Schools, offices and halls keep asking us for a way to split a room for an hour and then have the space back. I'd like you to design a free-standing folding room divider for them. One person should be able to bring it out of the store, open it to whatever length is wanted and park it so that it stays put. Plan on 3,000 a year at a middling price: cost matters, but it can't feel flimsy. It lives indoors. Both sides are on show, so both need a calm, matt, coloured surface with no raw edges, and nobody should be able to see through the joints.

It has to close off up to 4.8 m, stand at least 1.6 m high and leave no more than 120 mm open at the floor. Folded, it must roll through a door opening 800 mm wide and 2 m high, and stand in a storage bay 1 m long and 600 mm deep. Keep it under 45 kg so that two people can lift it into a van. On a hard, level floor it should start rolling with a push of 40 N or less.

People will lean on it and tug at it. Allow for 300 N straight down on the middle of any panel's top edge, and a 100 N tug on one end while it's parked. A careless 25 N push across the top mustn't tip it over, whatever length it's opened to. Customers will put it together themselves with ordinary hand tools, and they should be able to replace one damaged panel without sending the whole thing back.

**Design reasoning**

**Length, pack and number of panels**

The storage bay limits a panel to less than 1 m, and the opening asks for 4.8 m. Five panels, which the folds stop 25 degrees off the line, would each have to be 4,800 / (5 x cos 25°) = 1,059 mm, too long for the bay. I take six at a pitch of 897 mm: 5,382 mm if they could be drawn straight, about 4,880 mm at the folds' stops, and a pack 897 mm long. Six also split into two sets of three for packing. Height is 1,803 mm, between the 1.6 m asked for and the 2 m door.

A panel is 25 mm thick. Folded face to face they sit at a pitch of 26.4 mm, so the stack is 158 mm thick over the corners. The feet will need more depth than that.

**A board light enough to lift**

Each board is 865 x 1,677 mm. In 11.6 mm chipboard at 650 kg/m³ that is about 11 kg, or 66 kg for six, which breaks the 45 kg limit before there is a frame. Stretched cloth alone is light, but it can't keep a frame square. So I use a sandwich: a 10 mm rigid foam core, 0.4 mm paperboard skins and 0.4 mm polyester cloth on both sides. The skins carry the bending and the cloth gives the matt surface. All the layers are plain rectangles, sawn or cut on a flat bed and glued with water-based adhesive, which leaves the foam alone.

The frame hides the cut edges. Rails and uprights are 6063-T6 extrusions with an 8 mm channel, and the board sits 6.5 mm deep at the sides and top and 8 mm at the bottom. At this volume the dies pay for themselves, because the channel, hinge slot and screw port come out of the press finished. A mitred frame would need one section for all four sides. I prefer square-sawn lengths joined by moulded corners in PA6-GF30, since rails and uprights do different work. The rails have a 2 mm outer wall for the feet; the uprights have 1 mm walls and the hinge slot.

A 100 N tug on an end upright could bow it by about 26 mm if only its ends held it (100 x 1,663³ / (48 x 69,000 x about 5,300 mm⁴)). That would pull it off the board. So both uprights are bonded to the board with elastic adhesive along the middle metre: 100 N over 1,000 x 10 mm is 0.01 MPa. The bond stops 330 mm short of each corner, so the uprights can flex as the card swells and shrinks.

**A joint that folds flat, carries weight and blocks the view**

Butt hinges need drilled uprights and leave the gap between them open. A flexible strip closes the gap but can't hold a panel up. I use a rigid aluminium strip with a 7 mm bead on each edge of a 1.6 mm web. The beads turn in 7.4 mm slots whose mouths are about 5.4 mm, so they can't be pulled out sideways. Each bead swings from 25 degrees off straight to 90, where the slot's lips stop the web, so a joint runs from 50 degrees off straight to face to face. The slot is at the front on one edge of a panel and at the back on the other. Every second panel has its uprights turned end for end, so the folds alternate with one upright section.

The slot runs on through the corners, and a strip slides into a finished panel from its end. Screws in the ends of the beads hold it, their heads bearing on the corners. Taking out the two at the lower end frees the strip, so one panel can be replaced. The strip ends 5 mm below the corners' tops to make room for the heads, so a soft rubber cap is glued over the two upper ones, with a waist that fills the gap between them.

**Eight feet that must miss each other**

Two feet under every panel would mean 24 castors. Because the strips carry weight, I can give the panels 1, 2, 1, 1, 2 and 1 feet, with 16 castors. A one-foot panel rests on its neighbour. With the foot 160 mm from the panel's end, a 300 N lean plus 52 N of panel puts 352 x 288 / 731 = 139 N on one screw head, about 11 MPa on the nylon.

Feet placed as mirror images would meet when the centre joint closes. I stagger them at 70, 160, 265 and 355 mm from the panels' ends. In the pack their centres then stand at least 90 mm apart lengthwise, and the castor stems 94 mm apart, against the 90 mm that two swivelling castors sweep. A 6 mm spacer lowers each foot so that it passes under the other rails, with about 3 mm to their screw heads. I estimate 13 mm between feet while folding, to be proved on the first screen.

Each foot is a 40 x 4 mm S355 strap, 304 mm long, stamped, formed and powder coated after welding. The worst one carries about 320 N when someone leans on a two-foot panel, so 160 N a castor against a 245 N rating. With the wheel trailing outward, the strap sees up to 160 x 129 / 71.5 mm³ = 289 MPa across its bolt holes, against a yield of 355. The bottom rail reaches about 120 MPa there even without help from the board, against 170.

Two M6 bolts hold each foot to a steel nut plate inside the rail. A separate M4 screw keeps the plate in line while the bolts are out. Under each end of the foot a cold-headed boss, already tapped M8, is welded on.

**Bought parts and assembly**

The castors are standard 40 mm twin-wheel units, 52 mm tall, with rubber treads, a brake pedal and an M8 x 15 stem. Screws, bolts, spring washers and adhesive are bought too.

The factory glues up the board, sets the uprights on their adhesive, then closes the frame with the rails and their corners while it is wet, so that the rails set the width. Nut plates go in before the corners. The feet get their castors, and the strips their upper screws and caps. The customer lays the panels on each other, slides in the five strips, drives their lower screws, bolts on the feet and stands the pack up.

**Check against the brief**

- Length: met, about 4,880 mm at the folds' stops.
- Height: met, 1,803 mm, or 1,805 over the screw heads.
- Floor gap: met, 90 mm.
- Door and bay: met. The pack is 897 mm long and about 472 mm deep with the end castors swivelled outward.
- Mass: met at the 31.8 kg I design to, but the foam decides it. At 30 kg/m³ the six cores weigh 2.6 kg; at 150 they weigh 13, and the screen comes to about 42 kg.
- Starting push: to be tested. At a rolling resistance of 0.06 it is 312 x 0.06 = 19 N.
- 300 N lean: the sums above hold, and the top rail alone would see 300 x 846 / (4 x about 600 mm³) = 106 MPa against 170; to be tested.
- 100 N tug: the parts should hold, to be tested; staying put is missed, as the end panel can slide. Where the wheels do grip, a tug square to the screen's line tips it, with the folds at their stops, if it comes higher than 312 x 210 / 100 = 655 mm. That is open too: to stand a tug at the top, the feet must give a lever of 100 x 1,803 / 312 = 578 mm and fold away for the bay, unless the buyer, who is still to be asked, sets a lower height or another direction for the tug.
- 25 N across the top: met by the sums for the open screen, to be tested. Dead straight, the wheels could stand only 111 mm from the centre line, and 312 x 111 / 1,803 = 19 N would tip it. At 4.8 m, with the panels about 28 degrees off the line, the lever is about 220 mm and it takes 38 N. Wider end feet would cure it but crowd the pack; instead the slots' lips stop each fold 50 degrees short of straight. At 25 degrees a panel the lever is about 210 mm and it takes 312 x 210 / 1,803 = 36 N; in the folded pack it is about 157 mm and 27 N. The pack needs at least 29.3 kg to stand 25 N, so its verdict waits until the foam is chosen and a screen weighed. The stops bend the strips: a 100 N tug in line with the end panel puts up to 100 x 897 x sin 50° / (1,705 x 1.6² / 6) = 94 MPa on the second strip's web, against 170, where a 1 mm web would see 242. A tug square to the end panel, pulling the first fold open, puts up to 100 x 897 / (1,705 x 1.6² / 6) = 123 MPa on the first strip's web. The slots' lips must be tested with both tugs.
- Sight through the joints: met. The strips and their caps close them from the top down to 90 + 5 = 95 mm above the floor, within the 120 mm that may stay open. Without the caps, up to 5 mm would be open at the top, where the strips end.
- Raw edges: met. A board pushed hard against one upright still has 5 mm hidden at the other, so it must be centred before the glue cures.
- Hand tools and panel replacement: the layout allows both; to be tried with customers.
- Price: not costed; parts, dies and assembly must be quoted at 3,000 a year before release.
- Sturdy feel: not shown; to be judged on the first screen with its fold locks fitted.

No detent holds the fold angle; only the castor brakes do. An end panel weighs just 52 N, so a 100 N tug can drag it across the floor with the brakes on. The wheels have rubber treads for grip, but each fold still needs a hand lock, so that all 312 N resists: a grip above 100 / 312 = 0.32 then holds a tug along the screen, and a slanting one, which also turns it, needs more. The lock has to hold any angle the fold allows, against up to 100 N x 0.897 m = 90 N m at the first fold, and more further in: the second fold lies up to 2 x 0.897 x cos 25° = 1.63 m from the end, which makes 163 N m, less what the floor's grip on the first two panels takes off. It must also stay clear of the pack; its form is still to be worked out. Locks, grip and starting push must be tested.

The locks are not in the model that follows, and hold up release.

design.py (build123d, millimetres) builds the pieces and their assembly, and ends with product, the parts list, where each made piece names the folder of its shop programs. Its other words: bodies: what moves as one, the first standing still; joins: how the copies of a body hold; joints: a tree, each at 0 in the pose drawn; stops: copies that meet at the end of a range; rolls: how it runs on the floor; order: each copy with the way it comes from, and how far; show: about six seconds of the product at work; along: threaded on before the wire is fixed; yearly: how many are made in a year; spec: the ratings, loads, sizes and flows of such a product.

FILE: design.py
"""Six-panel folding room divider: cloth-faced boards in aluminium frames, on cross feet with braked castors."""
from math import copysign, cos, radians, sin, tan

from build123d import *


# Screen
HEIGHT, PITCH = 1803, 897  # floor to the corners' tops; hinge to hinge
ZIGZAG = [40, -29, 46, -46, 29, -40]  # each panel's angle to the line of the screen

# Frame profiles
DEPTH, UPRIGHT_FACE, RAIL_FACE, EDGE_R = 25, 22, 25, 3.5
WALL, TIP_R, CHANNEL = 1, 0.4, 8
SOLE = 2  # the rails' outer wall, which carries the feet
SLOT_D, SLOT_IN = 7.4, 5  # keyhole slot for the hinge strip, and its centre from both faces
PORT_X, PORT_D, PORT_WALL, PORT_OPEN = 6, 3.1, 1.5, 60  # the upright's screw port

# Board
CORE_T, SKIN_T, CLOTH_T = 10, 0.4, 0.4  # rigid foam between paperboard skins
BOARD_PLAY, BOARD_TOP_PLAY, GLUE_LINE = 0.8, 1.5, 1.5  # between the lips, with room for the layers' glue; under the top rail; to each upright
GLUE_L = 1000  # the glue stops well short of the corners, so that the uprights flex as the card swells and shrinks

# Corner
CAP_L, PROUD, CAP_EDGE_R = 25, 0.5, 2
CAP_WALL, DRAFT, ROOT_R = 2.2, 0.6, 0.7
POST_LEG_L, RAIL_LEG_L, LEG_PLAY, RIB = 28, 25, 0.2, 2.6
CRUSH_H, CRUSH_W, CRUSH_FLANK, CRUSH = 0.6, 0.25, 60, 0.02  # crush ribs on the legs: height, crest at the tip, slope, and interference all along
SCREW_D, SCREW_L, SCREW_CLEAR, SCREW_PILOT, SCREW_BOSS = 3.5, 13, 3.8, 3, 7
WELL_WALL = 1.3  # between the upright screw's well and the hinge screw's recess
RAIL_SCREW_X = 14  # from the rail's end
BEARING_D, BEARING_LIP = 7.7, 1.1  # the bead's bearing and its mouth, at their wide end
LEAD_IN_L, LEAD_IN_ANGLE = 1.5, 20  # at their narrow end, which faces the upright
RECESS_R, RECESS_H = 5.2, 5  # for a hinge screw's head

# Hinge strip: a rigid link whose two beads each swing from STOP to SWING in their slots; at 0 the screen would be straight, and tip too easily
BEAD_D, BEAD_PITCH, BEAD_PORT_D, WEB_T, STOP, SWING = 7, 11.4, 4, 1.6, 25, 90
HINGE_SCREW_D, HINGE_SCREW_L, STRIP_PLAY = 4.8, 16, 1.2  # a screw in each end of each bead; end play under their heads
HINGE_HEAD_D, HINGE_HEAD_H = 9.1, 4
SEAL_W, SEAL_T, SEAL_WAIST, SEAL_PLAY = 10, 2, 7, 0.1  # the soft cap over a strip's upper screws; it turns inside the corners' recesses

FOOT_W, FOOT_T, FOOT_CORNER_R, CASTOR_SPAN = 40, 4, 4, 250
CROWN, ARM_L, ARM_SLOPE, ARM_R = 25, 80, 5, 16  # half the flat under the rail; the sloping arm
NOSE_AT, NOSE_R, NOSE_L = 134, 14, 6
BOSS_D, BOSS_H = 16, 20
SPACER_W, SPACER_T = 20, 6  # lifts the rail, so that the other panels pass clear over the foot
BOSS_BORE, BOSS_THREAD_L, BOSS_EDGE_R = 6.8, 16.5, 0.5
BOLT_D, BOLT_L, BOLT_CLEAR, BOLT_PITCH = 6, 20, 6.6, 20
WASHER_T, WASHER_PLAY = 0.5, 0.4  # spring washers lock the bolts and the castors' stems
PLATE_L, PLATE_W, PLATE_T, PLATE_R = 56, 21, 6, 3  # the nut plate spans the rail's sole from wall to wall
KEEPER_D, KEEPER_L, KEEPER_CLEAR = 4, 8, 4.5  # a screw beside the foot keeps the plate in place while the bolts are out
STATIONS = (70, 160, 265, 355)

# Castor, bought: twin wheels with rubber treads, 25 kg, standard M8 x 15 threaded stem
CASTOR_H, WHEEL_D, WHEEL_W, WHEEL_GAP, TRAIL = 52, 40, 12, 16, 14
HOOD_R, HOOD_T, HOOD_W, SPINE_W, SOCKET_D, HUB_D, DISH = 21, 2, 34, 14, 15, 12, 1
STEM_D, STEM_L, COLLAR_AF, COLLAR_H = 8, 15, 13, 6  # the collar takes a standard spanner
PIN_L, RING_D, RING_H, AXLE_D, RUN = 18, 9, 2, 6, 0.2
PEDAL_L, PEDAL_W, PEDAL_T, PEDAL_PIN, PEDAL_THROW = 15, 10, 3, 4, 25  # brake pedal
PEDAL_AT = (-28, 0, 26)  # its pivot

# Sizes that follow
BOARD_T = CORE_T + 2 * (SKIN_T + CLOTH_T)
MOUTH = BOARD_T + BOARD_PLAY
ARCH = ARM_L * sin(radians(ARM_SLOPE)) + (2 * ARM_R + FOOT_T) * (1 - cos(radians(ARM_SLOPE)))
FRAME_Z = CASTOR_H + WASHER_T + BOSS_H + FOOT_T + ARCH + SPACER_T  # underside of the bottom rail
FRAME_W, FRAME_H = PITCH - BEAD_PITCH + 2 * SLOT_IN, HEIGHT - PROUD - FRAME_Z
RAIL_L, UPRIGHT_L = FRAME_W - 2 * CAP_L, FRAME_H - 2 * RAIL_FACE
BOARD_W, BOARD_H = FRAME_W - 2 * (UPRIGHT_FACE - CHANNEL + GLUE_LINE), FRAME_H - 2 * (RAIL_FACE - CHANNEL) - BOARD_TOP_PLAY
STRIP_L = FRAME_H + 2 * (PROUD - RECESS_H) + STRIP_PLAY
INNER_W, POST_WEB_X, RAIL_WEB_Z = DEPTH - 2 * WALL, UPRIGHT_FACE - CHANNEL - WALL, RAIL_FACE - CHANNEL - WALL
LEG_TOP = RAIL_WEB_Z - 2 * LEG_PLAY
LEAN = tan(radians(DRAFT))
CORNER_RIM_X = CAP_L - (RAIL_FACE - LEG_TOP) * LEAN
SLOT_AT, PORT_AT = (SLOT_IN, SLOT_IN - DEPTH / 2), (PORT_X, SLOT_IN - WALL / 2)
RAIL_SCREWS = [end * (RAIL_L / 2 - RAIL_SCREW_X) for end in (-1, 1)]
KEEPER_X = 1.5 * BOLT_PITCH  # from the foot, toward the middle of the rail
LEFT_FOOT, RIGHT_FOOT = [STATIONS[1] - FRAME_W / 2], [FRAME_W / 2 - STATIONS[2]]
MIDDLE_FEET = [STATIONS[3] - FRAME_W / 2, FRAME_W / 2 - STATIONS[0]]
AXLE_AT = (-TRAIL, 0, WHEEL_D / 2)
LEFT, FOOTED, HEADED = (Align.MIN, Align.CENTER), (Align.CENTER, Align.CENTER, Align.MIN), (Align.CENTER, Align.CENTER, Align.MAX)


def sharp_corners(sketch):
    """The vertices at which a section's outline turns a corner."""
    def kinked(vertex):
        a, b = [e % end for e in sketch.edges() for end in (0, 1) if (e @ end - Vector(vertex)).length < 1e-4]
        return a.cross(b).length > 0.1
    return sketch.vertices().filter_by(kinked)


def frame_section(face):
    """A hollow box with a lipped channel for the board; x runs from the outer edge toward the board."""
    with BuildSketch() as section:
        RectangleRounded(face, DEPTH, EDGE_R, align=LEFT)
        with Locations((WALL, 0)):
            RectangleRounded(face - 2 * WALL, INNER_W, EDGE_R - WALL, align=LEFT, mode=Mode.SUBTRACT)
        with Locations((face - CHANNEL - WALL / 2, 0)):
            Rectangle(WALL, DEPTH)
        with Locations((face, 0)):
            Rectangle(CHANNEL, MOUTH, mode=Mode.SUBTRACT)
    return section.sketch


def screw_port(d):
    """A bore that is open toward +x."""
    flare = d * tan(radians(PORT_OPEN / 2))
    with BuildSketch() as port:
        Circle(d / 2)
        Polygon((0, 0), (d, -flare), (d, flare), align=None)
    return port.sketch


def upright_section():
    box, port = frame_section(UPRIGHT_FACE), screw_port(PORT_D)
    lip, stop = WEB_T / 2, radians(STOP)
    with BuildSketch() as section:
        add(box)
        with Locations(SLOT_AT):
            Circle(SLOT_IN - 0.05)  # ends inside the outer walls
            Circle(SLOT_D / 2, mode=Mode.SUBTRACT)
            # The slot's mouth is narrower than the bead, and its lips stop the web at both ends of its swing
            Polygon((lip, -SLOT_D), *[(x, (lip + x * sin(stop)) / cos(stop)) for x in (lip, -SLOT_D)], (-SLOT_D, -SLOT_D),
                    align=None, mode=Mode.SUBTRACT)
        with Locations(PORT_AT):
            Rectangle(PORT_X - WALL / 2, WALL, align=(Align.MAX, Align.CENTER))
            Circle(PORT_D / 2 + PORT_WALL)
            add(port, mode=Mode.SUBTRACT)
        fillet(sharp_corners(section), TIP_R)
    return section.sketch


def rail_section():
    box = frame_section(RAIL_FACE)
    with BuildSketch() as section:
        add(box)
        with Locations((WALL, 0)):
            Rectangle(SOLE - WALL, INNER_W - TIP_R, align=LEFT)
        fillet(sharp_corners(section), TIP_R)
    return section.sketch


def make_upright():
    section = upright_section()
    with BuildPart() as upright:
        extrude(section, UPRIGHT_L)
    return upright.part


def rail_holes(feet):
    """(x, diameter) for the corners' screws, and for the bolts and the keeper screw of each foot."""
    return ([(x, SCREW_CLEAR) for x in RAIL_SCREWS]
            + [(x + side * BOLT_PITCH / 2, BOLT_CLEAR) for x in feet for side in (-1, 1)]
            + [(x - copysign(KEEPER_X, x), KEEPER_CLEAR) for x in feet])


def drilled_rail(feet=()):
    """Along x, with its sole on z = 0 and the channel up."""
    section = rail_section()
    with BuildPart() as rail:
        with BuildSketch(Plane((0, 0, 0), x_dir=(0, 0, 1), z_dir=(1, 0, 0))):
            add(section)
        extrude(amount=RAIL_L / 2, both=True)
        with BuildSketch():  # holes in the sole
            for x, d in rail_holes(feet):
                with Locations((x, 0)):
                    Circle(d / 2)
        extrude(amount=2 * SOLE, mode=Mode.SUBTRACT)
    return rail.part


def make_top_rail():
    return drilled_rail()


def make_bottom_rail():
    """Under the middle panel of each half."""
    return drilled_rail(MIDDLE_FEET)


def make_left_bottom_rail():
    return drilled_rail(LEFT_FOOT)


def make_right_bottom_rail():
    return drilled_rail(RIGHT_FOOT)


def crush_rib(length):
    """A blunt V along z, against a wall on x = 0. Its flanks have draft; its crest has none, so that it grips evenly, and ends in a lead-in."""
    with BuildPart() as rib:
        for z, crest in ((0, CRUSH_W + 2 * length * LEAN), (length, CRUSH_W)):
            with BuildSketch(Plane((CRUSH, 0, z), x_dir=(0, -1, 0), z_dir=(0, 0, 1))):
                Trapezoid(crest + 2 * CRUSH_H / tan(radians(CRUSH_FLANK)), CRUSH_H, CRUSH_FLANK, align=(Align.CENTER, Align.MAX))
        loft(ruled=True)
        chamfer(rib.edges().group_by(Axis.Z)[-1].sort_by(Axis.X)[-1], 0.7 * CRUSH_H)
    return rib.part


def bearing_lead_in():
    """A funnel on the rim of the corner's bearing and its lips, which catches the strip as it leaves the upright's slot."""
    flare = LEAD_IN_L * tan(radians(LEAD_IN_ANGLE))
    wider = flare - (RAIL_FACE + PROUD - RECESS_H - LEAD_IN_L) * LEAN  # than the bearing's wide end
    with BuildPart() as funnel:
        with Locations((*SLOT_AT, RAIL_FACE)):
            Cone(BEARING_D / 2 + wider - flare, BEARING_D / 2 + wider, LEAD_IN_L, align=HEADED)
        with BuildSketch(Plane.XY.offset(RAIL_FACE)):
            with Locations((SLOT_AT[0] + BEARING_LIP + wider, SLOT_AT[1] + BEARING_LIP + wider)):
                Rectangle(BEARING_D, BEARING_D, align=Align.MAX)
        extrude(amount=-LEAD_IN_L, taper=LEAD_IN_ANGLE)
    return funnel.part


def make_corner():
    """A cap with a bearing for the hinge bead, a leg along x for the rail and one along z for the upright."""
    post_rib, top_rib, side_rib = crush_rib(POST_LEG_L - CAP_WALL), crush_rib(RAIL_LEG_L), crush_rib(LEG_TOP - EDGE_R)
    lead_in = bearing_lead_in()
    blade_x, side_y, slot_back_y = POST_WEB_X - LEG_PLAY - RIB / 2, INNER_W / 2, SLOT_AT[1] + SLOT_IN
    with BuildPart() as corner:
        with BuildSketch(Plane.XY.offset(RAIL_FACE)) as rim:
            with Locations((-PROUD, 0)):
                Rectangle(CAP_L + PROUD + (RAIL_FACE - LEG_TOP) * LEAN, DEPTH + 2 * PROUD, align=LEFT)
            fillet(rim.vertices().group_by(Axis.X)[0], EDGE_R + PROUD)
        extrude(amount=-RAIL_FACE - PROUD, taper=DRAFT)
        fillet(corner.edges().group_by(Axis.Z)[0].sort_by(Axis.X)[:-1], CAP_EDGE_R)
        split(bisect_by=Plane((CAP_L, 0, LEG_TOP), z_dir=(-1, 0, -LEAN)))
        with BuildSketch(Plane.XY.offset(RAIL_FACE)):  # cored out under the board's channel
            with Locations((POST_WEB_X + WALL / 2, 0)):
                RectangleRounded(CAP_L - CAP_WALL - POST_WEB_X - WALL / 2, DEPTH + 2 * (PROUD - CAP_WALL), CAP_WALL / 2, align=LEFT)
        extrude(amount=CAP_WALL - RAIL_FACE - PROUD, taper=DRAFT, mode=Mode.SUBTRACT)
        fillet(corner.edges(Select.LAST).group_by(Axis.Z)[0], ROOT_R)
        with BuildSketch(Plane.XY.offset(RAIL_FACE)):  # notch for the board
            with Locations((CAP_L, 0)):
                Rectangle(CHANNEL, MOUTH + BOARD_PLAY)
        extrude(amount=-CHANNEL - BOARD_PLAY, taper=DRAFT, mode=Mode.SUBTRACT)

        with BuildSketch(Plane.XY.offset(-PROUD)):  # recess for the hinge screw's head
            with Locations((SLOT_AT[0] - RECESS_R, SLOT_AT[1] - RECESS_R)):
                RectangleRounded(4 * RECESS_R, 4 * RECESS_R, RECESS_R)
        extrude(amount=RECESS_H, taper=DRAFT, mode=Mode.SUBTRACT)
        with BuildSketch(Plane.XY.offset(-PROUD)) as well:  # well for the upright's screw
            with Locations((CAP_WALL - PROUD, 0)):
                Rectangle(POST_WEB_X - 2 * (CAP_WALL - PROUD), DEPTH - 2 * RIB, align=LEFT)
            with Locations((SLOT_AT[0] - RECESS_R, SLOT_AT[1] - RECESS_R)):
                RectangleRounded(4 * RECESS_R + 2 * WELL_WALL, 4 * RECESS_R + 2 * WELL_WALL, RECESS_R + WELL_WALL, mode=Mode.SUBTRACT)
            fillet(sharp_corners(well), CAP_WALL / 2)
        extrude(amount=RAIL_FACE + PROUD - CAP_WALL, taper=DRAFT, mode=Mode.SUBTRACT)
        with Locations((*PORT_AT, RAIL_FACE)):
            Hole(SCREW_CLEAR / 2)
        with BuildSketch(Plane.XY.offset(RECESS_H - PROUD)):  # the slot runs on through the cap, so that a strip slides into a finished panel
            with Locations(SLOT_AT):
                Circle(BEARING_D / 2)
        extrude(amount=RAIL_FACE, taper=DRAFT, mode=Mode.SUBTRACT)
        with BuildSketch(Plane.XY.offset(RECESS_H - PROUD)):
            with Locations((SLOT_AT[0] + BEARING_LIP, SLOT_AT[1] + BEARING_LIP)):
                Rectangle(BEARING_D, BEARING_D, align=Align.MAX)
        extrude(amount=RAIL_FACE, taper=DRAFT, mode=Mode.SUBTRACT)
        add(lead_in, mode=Mode.SUBTRACT)

        with BuildSketch(Plane.XY.offset(RAIL_FACE)) as leg:  # ribbed leg for the upright, astride its screw port
            with Locations((blade_x, 0)):
                Rectangle(RIB, INNER_W - 2 * LEG_PLAY)
            for x, y in ((WALL + LEG_PLAY, slot_back_y + LEG_PLAY + RIB / 2), (EDGE_R, side_y - LEG_PLAY - RIB / 2)):
                with Locations((x, y)):
                    Rectangle(blade_x - x, RIB, align=LEFT)
            fillet(leg.vertices(), ROOT_R)
        extrude(amount=POST_LEG_L, taper=DRAFT)
        ribs = [(blade_x, -side_y, -90), (blade_x, side_y, 90), (SLOT_IN, side_y, 90),
                (POST_WEB_X, SLOT_AT[1], 0), (POST_WEB_X, -SLOT_AT[1], 0), (WALL, slot_back_y + LEG_PLAY + RIB / 2, 180)]
        with Locations([Pos(x, y, RAIL_FACE) * Rot(Z=facing) for x, y, facing in ribs]):  # crush ribs against the side walls, the web and the end wall, and none on the hinge slot
            add(post_rib)

        with BuildSketch(Plane.XY.offset(LEG_TOP)):  # trough-shaped leg for the rail
            with Locations((CAP_L - CAP_WALL / 2, 0)):
                Rectangle(RAIL_LEG_L + CAP_WALL / 2, INNER_W - 2 * LEG_PLAY, align=LEFT)
        extrude(amount=SOLE - LEG_TOP, taper=DRAFT)
        fillet(corner.edges().filter_by(Axis.X).filter_by_position(Axis.Z, SOLE - 0.01, SOLE + 0.01).filter_by_position(Axis.X, CAP_L, CAP_L + RAIL_LEG_L), WALL)
        with BuildSketch(Plane.XY.offset(LEG_TOP)) as troughs:
            with Locations((CAP_L, 0)):
                Rectangle(RAIL_LEG_L - CAP_WALL, INNER_W - 2 * (LEG_PLAY + CAP_WALL), align=LEFT)
            with Locations((CAP_L + RAIL_SCREW_X, 0)):
                Rectangle(CAP_WALL, INNER_W, mode=Mode.SUBTRACT)
                Circle(SCREW_BOSS / 2, mode=Mode.SUBTRACT)
            fillet(troughs.vertices(), CAP_WALL / 2)
        extrude(amount=SOLE + CAP_WALL - LEG_TOP, taper=DRAFT, mode=Mode.SUBTRACT)
        fillet(corner.edges(Select.LAST).group_by(Axis.Z)[0], ROOT_R)
        with BuildSketch(Plane.XY.offset(SOLE)):
            with Locations((CAP_L + RAIL_SCREW_X, 0)):
                Circle(SCREW_PILOT / 2)
        extrude(amount=LEG_TOP - SOLE, taper=DRAFT, mode=Mode.SUBTRACT)
        with Locations([Pos(CAP_L - CAP_WALL / 2, side * (side_y - WALL), RAIL_WEB_Z) * Rot(0, 90, 180) for side in (-1, 1)]):  # crush ribs
            add(top_rib)
        with Locations([Location((CAP_L + k * RAIL_LEG_L / 4, 0, LEG_TOP), (180, 0, 0)) for k in (1, 3)]), PolarLocations(side_y, 2, start_angle=90):
            add(side_rib)
    return corner.part


def make_mirror_corner():
    return mirror(make_corner(), Plane.XZ)


def board_layer(thickness):
    with BuildPart() as layer:
        with BuildSketch():
            Rectangle(BOARD_W, BOARD_H)
        extrude(amount=thickness)
    return layer.part


def make_core():
    return board_layer(CORE_T)


def make_skin():
    return board_layer(SKIN_T)


def make_cloth():
    return board_layer(CLOTH_T)


def make_glue_bead():  # as it cures between the core's edge and the floor of an upright's channel
    with BuildPart() as glue:
        with BuildSketch():
            Rectangle(GLUE_LINE, CORE_T, align=LEFT)
        extrude(amount=GLUE_L / 2, both=True)
    return glue.part


def strip_section():
    """Two beads on a web, each with a screw port."""
    port = screw_port(BEAD_PORT_D)
    with BuildSketch() as section:
        Rectangle(BEAD_PITCH, WEB_T)
        with PolarLocations(BEAD_PITCH / 2, 2):
            Circle(BEAD_D / 2)
            add(port, mode=Mode.SUBTRACT)
        fillet(sharp_corners(section), TIP_R)
    return section.sketch


def make_hinge_strip():
    section = strip_section()
    with BuildPart() as strip:
        extrude(section, STRIP_L)
    return strip.part


def make_strip_cap():
    """Soft, and glued over the heads of a strip's upper screws; its waist closes the gap between them."""
    with BuildPart() as cap:
        with BuildSketch():
            Rectangle(SEAL_WAIST, SEAL_W)
            with GridLocations(BEAD_PITCH, 0, 2, 1):
                Circle(HINGE_HEAD_D / 2 + SEAL_PLAY, mode=Mode.SUBTRACT)
        extrude(amount=HINGE_HEAD_H)
        with BuildSketch(Plane.XY.offset(HINGE_HEAD_H)):
            SlotCenterToCenter(BEAD_PITCH, SEAL_W)
        extrude(amount=SEAL_T)
    return cap.part


def make_foot():
    """An arched strap along y with turned-down noses; its top is on z = 0."""
    with BuildPart() as foot:
        with BuildSketch(Plane.YZ):
            with BuildLine():
                crown = Line((0, -FOOT_T / 2), (CROWN, -FOOT_T / 2))
                down = JernArc(crown @ 1, crown % 1, ARM_R + FOOT_T / 2, -ARM_SLOPE)
                arm = PolarLine(down @ 1, ARM_L, -ARM_SLOPE)
                up = JernArc(arm @ 1, arm % 1, ARM_R + FOOT_T / 2, ARM_SLOPE)
                land = Line(up @ 1, (NOSE_AT, -FOOT_T / 2 - ARCH))
                nose = JernArc(land @ 1, land % 1, NOSE_R + FOOT_T / 2, -90)
                PolarLine(nose @ 1, NOSE_L, -90)
            trace(line_width=FOOT_T)
        extrude(amount=FOOT_W / 2, both=True)
        fillet(foot.edges().filter_by(Axis.Y).group_by(Axis.Z)[0], FOOT_CORNER_R)
        mirror(about=Plane.XZ)
        with GridLocations(BOLT_PITCH, 0, 2, 1):
            Hole(BOLT_CLEAR / 2)
    return foot.part


def make_foot_spacer():
    with BuildPart() as spacer:
        with BuildSketch():
            RectangleRounded(FOOT_W, SPACER_W, PLATE_R)
            with GridLocations(BOLT_PITCH, 0, 2, 1):
                Circle(BOLT_CLEAR / 2, mode=Mode.SUBTRACT)
        extrude(amount=SPACER_T)
    return spacer.part


def make_castor_boss():
    """Tapped M8 for the castor's stem, and welded under the foot."""
    with BuildPart() as boss:
        Cylinder(BOSS_D / 2, BOSS_H, align=FOOTED)
        fillet(boss.edges().filter_by(GeomType.CIRCLE), BOSS_EDGE_R)
        with Locations(Rot(X=180)):
            CounterBoreHole(BOSS_BORE / 2, STEM_D / 2, BOSS_THREAD_L)
    return boss.part


def make_nut_plate():  # tapped M6 for the bolts and M4 for the keeper screw
    with BuildPart() as plate:
        with BuildSketch():
            with Locations((BOLT_PITCH / 2, 0)):
                RectangleRounded(PLATE_L, PLATE_W, PLATE_R)
            with GridLocations(BOLT_PITCH, 0, 2, 1):
                Circle(BOLT_D / 2, mode=Mode.SUBTRACT)
            with Locations((KEEPER_X, 0)):
                Circle(KEEPER_D / 2, mode=Mode.SUBTRACT)
        extrude(amount=PLATE_T)
    return plate.part


def make_castor_stem():
    """The castor's origin is on the floor under its stem, and the wheels trail toward -x."""
    with BuildPart() as stem:
        with BuildSketch(Plane.XY.offset(CASTOR_H)):
            RegularPolygon(COLLAR_AF / 2, 6, major_radius=False)
        extrude(amount=-COLLAR_H)
        with Locations((0, 0, CASTOR_H + STEM_L)):
            Cylinder(STEM_D / 2, STEM_L + COLLAR_H + PIN_L, align=HEADED)
        with Locations((0, 0, CASTOR_H - PIN_L)):  # grip ring
            Cylinder(RING_D / 2, RING_H)
    return stem.part

def make_castor_hood():
    top = CASTOR_H - COLLAR_H
    with BuildPart() as hood:
        with Locations(Location(AXLE_AT, (90, 0, 0))):
            Cylinder(HOOD_R + HOOD_T, HOOD_W)
            Cylinder(HOOD_R, HOOD_W, mode=Mode.SUBTRACT)
            Cylinder(HOOD_R, SPINE_W)
        fillet(hood.edges().filter_by(GeomType.CIRCLE).group_by(SortBy.RADIUS)[-1], HOOD_T / 2)
        split(bisect_by=Plane.XY.offset(WHEEL_D / 2))
        with Locations(Location(AXLE_AT, (90, 0, 0))):
            Cylinder(HUB_D / 2, WHEEL_GAP - 2 * RUN)
        with Locations((0, 0, top)):
            Cylinder(SOCKET_D / 2, top - WHEEL_D / 2, align=HEADED)
            Hole((STEM_D + RUN) / 2, PIN_L + RUN)
        with Locations((0, 0, CASTOR_H - PIN_L)):
            Cylinder(RING_D / 2 + RUN, RING_H + RUN, mode=Mode.SUBTRACT)
        with Locations(Location(AXLE_AT, (90, 0, 0))):
            Hole((AXLE_D + RUN) / 2)
        with Locations(Location(PEDAL_AT, (90, 0, 0))):  # the pedal's pivot and window
            Cylinder((PEDAL_PIN + RUN) / 2, SOCKET_D, mode=Mode.SUBTRACT)
            with Locations((PEDAL_T, -PEDAL_L / 2 + PEDAL_T)):
                Box(PEDAL_L, PEDAL_L, PEDAL_W + RUN, align=(Align.MAX, Align.CENTER, Align.CENTER), mode=Mode.SUBTRACT)
    return hood.part


def make_castor_wheels():
    with BuildPart() as wheels:
        with BuildSketch(Plane.XZ.offset(WHEEL_GAP / 2)):
            Circle(WHEEL_D / 2)
        extrude(amount=WHEEL_W)
        fillet(wheels.edges().group_by(Axis.Y)[0], WHEEL_W / 3)
        with Locations(Plane.XZ.offset(WHEEL_GAP / 2 + WHEEL_W)):
            Hole(WHEEL_D / 3, DISH)
            Cylinder(HUB_D / 2, WHEEL_W, align=HEADED)
            Cylinder(AXLE_D / 2, WHEEL_GAP / 2 + WHEEL_W, align=HEADED)
        mirror(about=Plane.XZ)
    return wheels.part


def make_castor_pedal():
    """Trodden down, it locks both wheels; a detent inside the castor keeps it up or down."""
    with BuildPart() as pedal:
        with BuildSketch(Plane.XZ):
            with Locations((-PEDAL_L / 2, 0)):
                SlotCenterToCenter(PEDAL_L, PEDAL_T)
        extrude(amount=PEDAL_W / 2, both=True)
        Cylinder(PEDAL_PIN / 2, SPINE_W, rotation=(90, 0, 0))
    return pedal.part

def screw_shape(d, length, head_d, head_h):
    with BuildPart() as screw:
        Cylinder(head_d / 2, head_h, align=FOOTED)
        fillet(screw.edges().group_by(Axis.Z)[-1], 0.7 * head_h)
        Cylinder(d / 2, length, align=HEADED)
    return screw.part


def make_corner_screw():
    return screw_shape(SCREW_D, SCREW_L, head_d=6.6, head_h=2.9)


def make_hinge_screw():
    return screw_shape(HINGE_SCREW_D, HINGE_SCREW_L, head_d=HINGE_HEAD_D, head_h=HINGE_HEAD_H)


def make_keeper_screw():
    return screw_shape(KEEPER_D, KEEPER_L, head_d=7.6, head_h=2.2)


def make_foot_bolt():
    return screw_shape(BOLT_D, BOLT_L, head_d=10.5, head_h=3.3)


def washer_shape(d):
    with BuildPart() as washer:
        Cylinder(d, WASHER_T, align=FOOTED)
        Hole((d + WASHER_PLAY) / 2)
    return washer.part


def make_spring_washer():
    return washer_shape(BOLT_D)


def make_stem_washer():
    return washer_shape(STEM_D)


# Places. The hinges lie at the panels' corners, in front and behind by turns, so that the screen folds as a zigzag.
FOLDS_TO = [-1, 1] * 3  # the face (-1 front) at each panel's right-hand hinge
LINK_ANGLES = [(a + b) / 2 for a, b in zip(ZIGZAG, ZIGZAG[1:])]
DIAGONALS = [Vector(FRAME_W - 2 * SLOT_IN, side * (DEPTH - 2 * SLOT_IN)).rotate(Axis.Z, a) for side, a in zip(FOLDS_TO, ZIGZAG)]
LINKS = [Vector(BEAD_PITCH, 0).rotate(Axis.Z, a) for a in LINK_ANGLES]
LEFT_SLOTS = [sum(DIAGONALS[:i] + LINKS[:i], Vector()) - sum(DIAGONALS[:3] + LINKS[:2], LINKS[2] / 2) for i in range(6)]
PANELS = [Location(at + across / 2 + Vector(0, 0, FRAME_Z + FRAME_H / 2), (0, 0, a)) for at, across, a in zip(LEFT_SLOTS, DIAGONALS, ZIGZAG)]
STRIPS = [Location(at - link / 2 + Vector(0, 0, HEIGHT - RECESS_H - STRIP_L), (0, 0, a)) for at, link, a in zip(LEFT_SLOTS[1:], LINKS, LINK_ANGLES)]
FLIP, ABOUT = Rot(X=180), Rot(Z=180)
LOW = Pos(Z=-FRAME_H / 2)
EDGES = [p * (FLIP if side < 0 else Rot()) * end * Pos(X=-FRAME_W / 2) for p, side in zip(PANELS, FOLDS_TO) for end in (Rot(), ABOUT)]
PORTS = [e * Pos(PORT_AT) * (FLIP if FOLDS_TO[i // 2] < 0 else Rot()) for i, e in enumerate(EDGES)]
BOARDS = [p * Pos(Z=RAIL_FACE - CHANNEL + BOARD_H / 2) * LOW * Rot(X=90) for p in PANELS]
FEET = [(n, x) for n, feet in enumerate([LEFT_FOOT, MIDDLE_FEET, RIGHT_FOOT] * 2, 1) for x in feet]  # each foot's panel and place
FOOT_PLACES = [PANELS[n - 1] * LOW * Pos(x, 0, -SPACER_T) * (ABOUT if x > 0 else Rot()) for n, x in FEET]
BOLTS = [f * Pos(side * BOLT_PITCH / 2, 0, -FOOT_T) * FLIP for f in FOOT_PLACES for side in (-1, 1)]
BOSSES = [f * Pos(0, side * CASTOR_SPAN / 2, -ARCH - FOOT_T - BOSS_H) for f in FOOT_PLACES for side in (-1, 1)]
CASTORS = [Pos(b.position.X, b.position.Y) for b in BOSSES]

if __name__ == "__main__":
    top_rail, bottom_rail, left_rail, right_rail = make_top_rail(), make_bottom_rail(), make_left_bottom_rail(), make_right_bottom_rail()
    upright, corner, mirror_corner, strip = make_upright(), make_corner(), make_mirror_corner(), make_hinge_strip()
    core, skin, cloth, foot, boss, plate = make_core(), make_skin(), make_cloth(), make_foot(), make_castor_boss(), make_nut_plate()
    stem, hood, wheels, pedal = make_castor_stem(), make_castor_hood(), make_castor_wheels(), make_castor_pedal()
    screw, hinge_screw, keeper, bolt = make_corner_screw(), make_hinge_screw(), make_keeper_screw(), make_foot_bolt()
    spacer, washer, stem_washer, glue_bead = make_foot_spacer(), make_spring_washer(), make_stem_washer(), make_glue_bead()
    strip_cap = make_strip_cap()
    assembly = Compound(children=[
        *[p * LOW * left_rail for p in PANELS[0::3]],  # Left bottom rail
        *[p * LOW * bottom_rail for p in PANELS[1::3]],  # Bottom rail
        *[p * LOW * right_rail for p in PANELS[2::3]],  # Right bottom rail
        *[p * FLIP * LOW * top_rail for p in PANELS],  # Top rail
        *[e * Pos(Z=-UPRIGHT_L / 2) * upright for e in EDGES],  # Upright
        *[e * LOW * corner for e in EDGES],  # Corner
        *[e * FLIP * LOW * mirror_corner for e in EDGES],  # Mirror corner
        *[p * up * LOW * Pos(x) * FLIP * screw for p in PANELS for up in (Rot(), FLIP) for x in RAIL_SCREWS],  # Corner screw
        *[p * up * Pos(Z=UPRIGHT_L / 2 + CAP_WALL) * screw for p in PORTS for up in (FLIP, Rot())],  # Corner screw
        *[b * Pos(Z=-CORE_T / 2) * core for b in BOARDS],  # Core
        *[b * side * Pos(Z=CORE_T / 2) * skin for b in BOARDS for side in (Rot(), FLIP)],  # Skin
        *[b * side * Pos(Z=CORE_T / 2 + SKIN_T) * cloth for b in BOARDS for side in (Rot(), FLIP)],  # Cloth
        *[e * Pos(UPRIGHT_FACE - CHANNEL) * glue_bead for e in EDGES],  # Glue bead
        *[s * strip for s in STRIPS],  # Hinge strip
        *[s * Pos(Z=STRIP_L) * strip_cap for s in STRIPS],  # Strip cap
        *[s * end * Pos(side * BEAD_PITCH / 2) * hinge_screw for s in STRIPS for end in (FLIP, Pos(Z=STRIP_L)) for side in (-1, 1)],  # Hinge screw
        *[f * foot for f in FOOT_PLACES],  # Foot
        *[f * spacer for f in FOOT_PLACES],  # Foot spacer
        *[f * Pos(Z=SPACER_T + SOLE) * plate for f in FOOT_PLACES],  # Nut plate
        *[f * Pos(KEEPER_X, 0, SPACER_T) * FLIP * keeper for f in FOOT_PLACES],  # Keeper screw
        *[b * washer for b in BOLTS],  # Spring washer
        *[b * Pos(Z=WASHER_T) * bolt for b in BOLTS],  # Foot bolt
        *[b * boss for b in BOSSES],  # Castor boss
        *[c * Pos(Z=CASTOR_H) * stem_washer for c in CASTORS],  # Stem washer
        *[c * stem for c in CASTORS],  # Castor stem
        *[c * hood for c in CASTORS],  # Castor hood
        *[c * Pos(AXLE_AT) * wheels for c in CASTORS],  # Castor wheels
        *[c * Pos(PEDAL_AT) * pedal for c in CASTORS],  # Castor pedal
    ])


UP, DOWN = [0, 0, 1], [0, 0, -1]
BOTTOM_RAILS = [f"{rail}-{half}" for half in (1, 2) for rail in ("Left bottom rail", "Bottom rail", "Right bottom rail")]
CASTOR_PARTS = ["Castor stem", "Castor hood", "Castor wheels", "Castor pedal"]


def share(piece, n, each=1):
    """The n-th set of copies of a piece."""
    return [f"{piece}-{each * (n - 1) + k + 1}" for k in range(each)]


def put(copies, way, travel=40):
    return {"put": copies, "from": list(way), "travel": travel}


# The factory finishes each panel on the bench. The buyer lays them on each other, slides in the strips, bolts on the feet and stands the pack up.
bodies, joins, joints, stops = {"panel 3": []}, [], [], []
panel_steps, hinge_steps, foot_steps = [], [], []
for n, (panel, sill) in enumerate(zip(PANELS, BOTTOM_RAILS), 1):
    along, front = Plane(panel).x_dir, -Plane(panel).y_dir
    low, high = [share("Corner", n, 2), share("Mirror corner", n, 2)][::FOLDS_TO[n - 1]]
    uprights, rail_screws, post_screws = share("Upright", n, 2), share("Corner screw", n, 4), share("Corner screw", n + 6, 4)
    skins, cloths, glue_beads = share("Skin", n, 2), share("Cloth", n, 2), share("Glue bead", n, 2)
    joins += [[s, f"Core-{n}", "glue"] for s in skins] + [[c, s, "glue"] for c, s in zip(cloths, skins)]  # water-based, for the foam's sake
    # A pull on an upright goes through the glue into the board. The frame is closed while the glue is wet, so the rails alone set its width.
    joins += [[g, side, "glue"] for g, u in zip(glue_beads, uprights) for side in (f"Core-{n}", u)]
    joins += [[c, profile, "press"] for corners, rail in ((low, sill), (high, f"Top rail-{n}")) for c, u in zip(corners, uprights) for profile in (rail, u)]
    members = [sill, f"Top rail-{n}", f"Core-{n}", *uprights, *low, *high, *rail_screws, *post_screws, *skins, *cloths, *glue_beads]
    plate_steps = []
    for f, x in [(f, x) for f, (owner, x) in enumerate(FEET, 1) if owner == n]:
        bosses, washers, bolts = share("Castor boss", f, 2), share("Spring washer", f, 2), share("Foot bolt", f, 2)
        stem_washers = share("Stem washer", f, 2)
        joins += [[b, f"Foot-{f}", "weld"] for b in bosses]  # MIG fillets on the three sides that the nose leaves open
        members += [f"Foot-{f}", f"Foot spacer-{f}", f"Nut plate-{f}", f"Keeper screw-{f}", *bosses, *washers, *bolts, *stem_washers, *share("Castor stem", f, 2)]
        plate_steps += [put([f"Nut plate-{f}"], along * copysign(1, x), PITCH / 2), put([f"Keeper screw-{f}"], DOWN)]
        foot_steps += [{"group": f"foot {f}", "steps": [{"put": [f"Foot-{f}"]}, put(bosses, DOWN), put(stem_washers, DOWN),
                                                        *[put([f"{part}-{c}" for part in CASTOR_PARTS], DOWN) for c in (2 * f - 1, 2 * f)]]},
                       put([f"Foot spacer-{f}"], DOWN), put([f"@foot {f}"], DOWN), put(washers, DOWN), put(bolts, DOWN)]
    steps = [{"put": [f"Core-{n}"]}, put([skins[0]], front), put([skins[1]], -front), put([cloths[0]], front), put([cloths[1]], -front),
             {"put": glue_beads, "in_place": "poured"}, put([uprights[0]], -along), put([uprights[1]], along),
             {"group": f"sill {n}", "steps": [{"put": [sill]}, *plate_steps, put([low[0]], -along), put([low[1]], along), put(rail_screws[:2], DOWN)]},
             put([f"@sill {n}"], DOWN, 60), put(post_screws[0::2], DOWN),
             {"group": f"head {n}", "steps": [{"put": [f"Top rail-{n}"]}, put([high[0]], -along), put([high[1]], along), put(rail_screws[2:], UP)]},
             put([f"@head {n}"], UP, 60), put(post_screws[1::2], UP)]
    panel_steps += [{"group": f"frame {n}", "steps": steps}, put([f"@frame {n}"], UP, HEIGHT)]
    bodies[f"panel {n}"] = members

# Each castor swivels, rolls and brakes; the pedal holds the wheels only while it is down, by stubs that are not drawn
for c, castor in enumerate(CASTORS, 1):
    bodies |= {f"hood {c}": [f"Castor hood-{c}"], f"wheels {c}": [f"Castor wheels-{c}"], f"pedal {c}": [f"Castor pedal-{c}"]}
    joints += [{"name": f"swivel {c}", "type": "hinge", "on": f"panel {FEET[(c - 1) // 2][0]}", "moves": f"hood {c}", "at": castor.position, "axis": UP},
               {"name": f"wheel {c}", "type": "hinge", "on": f"hood {c}", "moves": f"wheels {c}", "at": castor.position + AXLE_AT, "axis": [0, 1, 0],
                "holds_by": [f"Castor wheels-{c}", f"Castor pedal-{c}"]},
               {"name": f"brake {c}", "type": "hinge", "on": f"hood {c}", "moves": f"pedal {c}", "at": castor.position + PEDAL_AT, "axis": [0, -1, 0],
                "range": [0, PEDAL_THROW], "holds_by": [f"Castor pedal-{c}", f"Castor hood-{c}"]}]

# Each fold is two hinges, one at each bead, which together run from 50 degrees off straight to face to face; the castors' brakes hold the angle.
# The heads of a strip's four screws bear on the corners, so that a panel with one foot rests on its neighbour and stays level with it.
opened, folded = {}, {}
for n, link in enumerate(STRIPS, 1):
    bent, outward, screws = abs(ZIGZAG[n] - ZIGZAG[n - 1]) / 2, -1 if n < 3 else 1, share("Hinge screw", n, 4)
    bodies[f"strip {n}"] = [f"Hinge strip-{n}", f"Strip cap-{n}", *screws]
    joins += [[f"Strip cap-{n}", s, "glue"] for s in screws[2:]]
    # The factory fits the upper screws and the cap; the buyer drives the lower screws, which alone free the strip again
    hinge_steps += [{"group": f"link {n}", "steps": [{"put": [f"Hinge strip-{n}"]}, put(screws[2:], UP), put([f"Strip cap-{n}"], UP)]},
                    put([f"@link {n}"], UP, HEIGHT), put(screws[:2], DOWN)]
    for k, (bead, side) in list(enumerate([("left", -1), ("right", 1)]))[::outward]:
        name = f"fold {n} {bead}"
        on, moves = [f"strip {n}", f"panel {n + k}"][::side * outward]
        opened[name], folded[name] = STOP - bent, SWING - bent
        joints.append({"name": name, "type": "hinge", "on": on, "moves": moves, "at": (link * Pos(side * BEAD_PITCH / 2)).position,
                       "axis": [0, 0, FOLDS_TO[n - 1] * outward], "range": [opened[name], folded[name]]})
        stops += [{"joint": name, "at": end, "between": [f"Hinge strip-{n}", f"Upright-{2 * n + k}"]} for end in (opened[name], folded[name])]

CASTOR = "twin-wheel swivel castor 40 mm with rubber treads and pedal brake, M8x15 stem, 25 kg"
product = {
    "name": "Six-panel folding room divider",
    "yearly": 3000,
    "pieces": {
        "Bottom rail": {"folder": "bottom_rail", "material": "aluminium 6063-T6", "finish": "anodised aluminium"},
        "Left bottom rail": {"folder": "left_bottom_rail", "material": "aluminium 6063-T6", "finish": "anodised aluminium"},
        "Right bottom rail": {"folder": "right_bottom_rail", "material": "aluminium 6063-T6", "finish": "anodised aluminium"},
        "Top rail": {"folder": "top_rail", "material": "aluminium 6063-T6", "finish": "anodised aluminium"},
        "Upright": {"folder": "upright", "material": "aluminium 6063-T6", "finish": "anodised aluminium"},
        "Corner": {"folder": "corner", "material": "PA6-GF30", "finish": "#9a9a98 plastic"},
        "Mirror corner": {"folder": "mirror_corner", "material": "PA6-GF30", "finish": "#9a9a98 plastic"},
        "Core": {"folder": "core", "material": "foam", "finish": "white foam"},
        "Skin": {"folder": "skin", "material": "card", "finish": "grey card"},
        "Cloth": {"folder": "cloth", "material": "fabric", "finish": "#223888 fabric"},
        "Hinge strip": {"folder": "hinge_strip", "material": "aluminium 6063-T6", "finish": "anodised aluminium"},
        "Strip cap": {"folder": "strip_cap", "material": "rubber", "finish": "grey rubber"},
        "Foot": {"folder": "foot", "material": "structural steel S355", "finish": "#8c8c8c paint"},
        "Foot spacer": {"folder": "foot_spacer", "material": "aluminium 5052-H32", "finish": "anodised aluminium"},
        "Castor boss": {"folder": "castor_boss", "material": "cold-heading steel C10C", "finish": "#8c8c8c paint"},
        "Nut plate": {"folder": "nut_plate", "material": "mild steel S235", "finish": "zinc steel"},
        "Glue bead": {"bought": "elastic MS-polymer adhesive, solvent-free", "material": "rubber", "finish": "grey rubber", "grams": 21},
        "Corner screw": {"bought": f"TAPPING {SCREW_D}x{SCREW_L}"},
        "Hinge screw": {"bought": f"TAPPING {HINGE_SCREW_D}x{HINGE_SCREW_L}"},
        "Keeper screw": {"bought": f"ISO7380 M{KEEPER_D}x{KEEPER_L}", "finish": "zinc steel"},
        "Foot bolt": {"bought": f"ISO7380 M{BOLT_D}x{BOLT_L}", "finish": "zinc steel"},
        "Spring washer": {"bought": f"DIN137 M{BOLT_D}", "finish": "zinc steel"},
        "Stem washer": {"bought": f"DIN137 M{STEM_D}", "finish": "zinc steel"},
        "Castor stem": {"bought": CASTOR, "material": "steel", "finish": "zinc steel", "grams": 17,
                        "threads": [{"male": True, "d": STEM_D, "pitch": 1.25, "from": [0, 0, CASTOR_H], "to": [0, 0, CASTOR_H + STEM_L]}]},
        "Castor hood": {"bought": CASTOR, "material": "PA6", "finish": "#707070 plastic", "grams": 12},
        "Castor wheels": {"bought": CASTOR, "material": "PA6", "finish": "grey rubber", "grams": 24},  # two wheels, their rubber treads and their steel axle as one
        "Castor pedal": {"bought": CASTOR, "material": "PA6", "finish": "#606060 plastic", "grams": 1},
    },
    "bodies": bodies,
    "joins": joins,
    "joints": joints,
    "stops": stops,
    "rolls": {"along": [1, 0, 0], "wheels": [[f"wheel {c}", f"Castor wheels-{c}"] for c in range(1, len(CASTORS) + 1)]},
    "order": [*panel_steps, *hinge_steps, *foot_steps],
    "show": [{"move": {"roll": 300}, "seconds": 0.9},
             {"move": folded, "seconds": 1.6},
             {"move": {f"swivel {c}": 360 for c in range(1, len(CASTORS) + 1)}, "seconds": 0.9},
             {"move": opened, "seconds": 1.8},
             {"move": dict.fromkeys(folded, 0), "seconds": 0.8},
             {"move": {f"brake {c}": PEDAL_THROW for c in range(1, len(CASTORS) + 1)}, "seconds": 0.4}],
    "spec": {"size": [None, None, HEIGHT], "grams": 31800,
             "loads": [{"on": "Upright-1", "newtons": 40, "way": [1, 0, 0], "at": EDGES[0].position},  # the starting push
                       {"on": "Upright-12", "newtons": 100, "way": list(Plane(PANELS[5]).x_dir), "at": EDGES[11].position},  # a pull with the brakes on
                       {"on": "Top rail-2", "newtons": 25, "way": [0, 1, 0], "at": (PANELS[1] * FLIP * LOW).position},  # a push across the top
                       {"on": "Top rail-4", "newtons": 300, "way": DOWN, "at": (PANELS[3] * FLIP * LOW).position}]},  # someone leaning on a panel with one foot
}
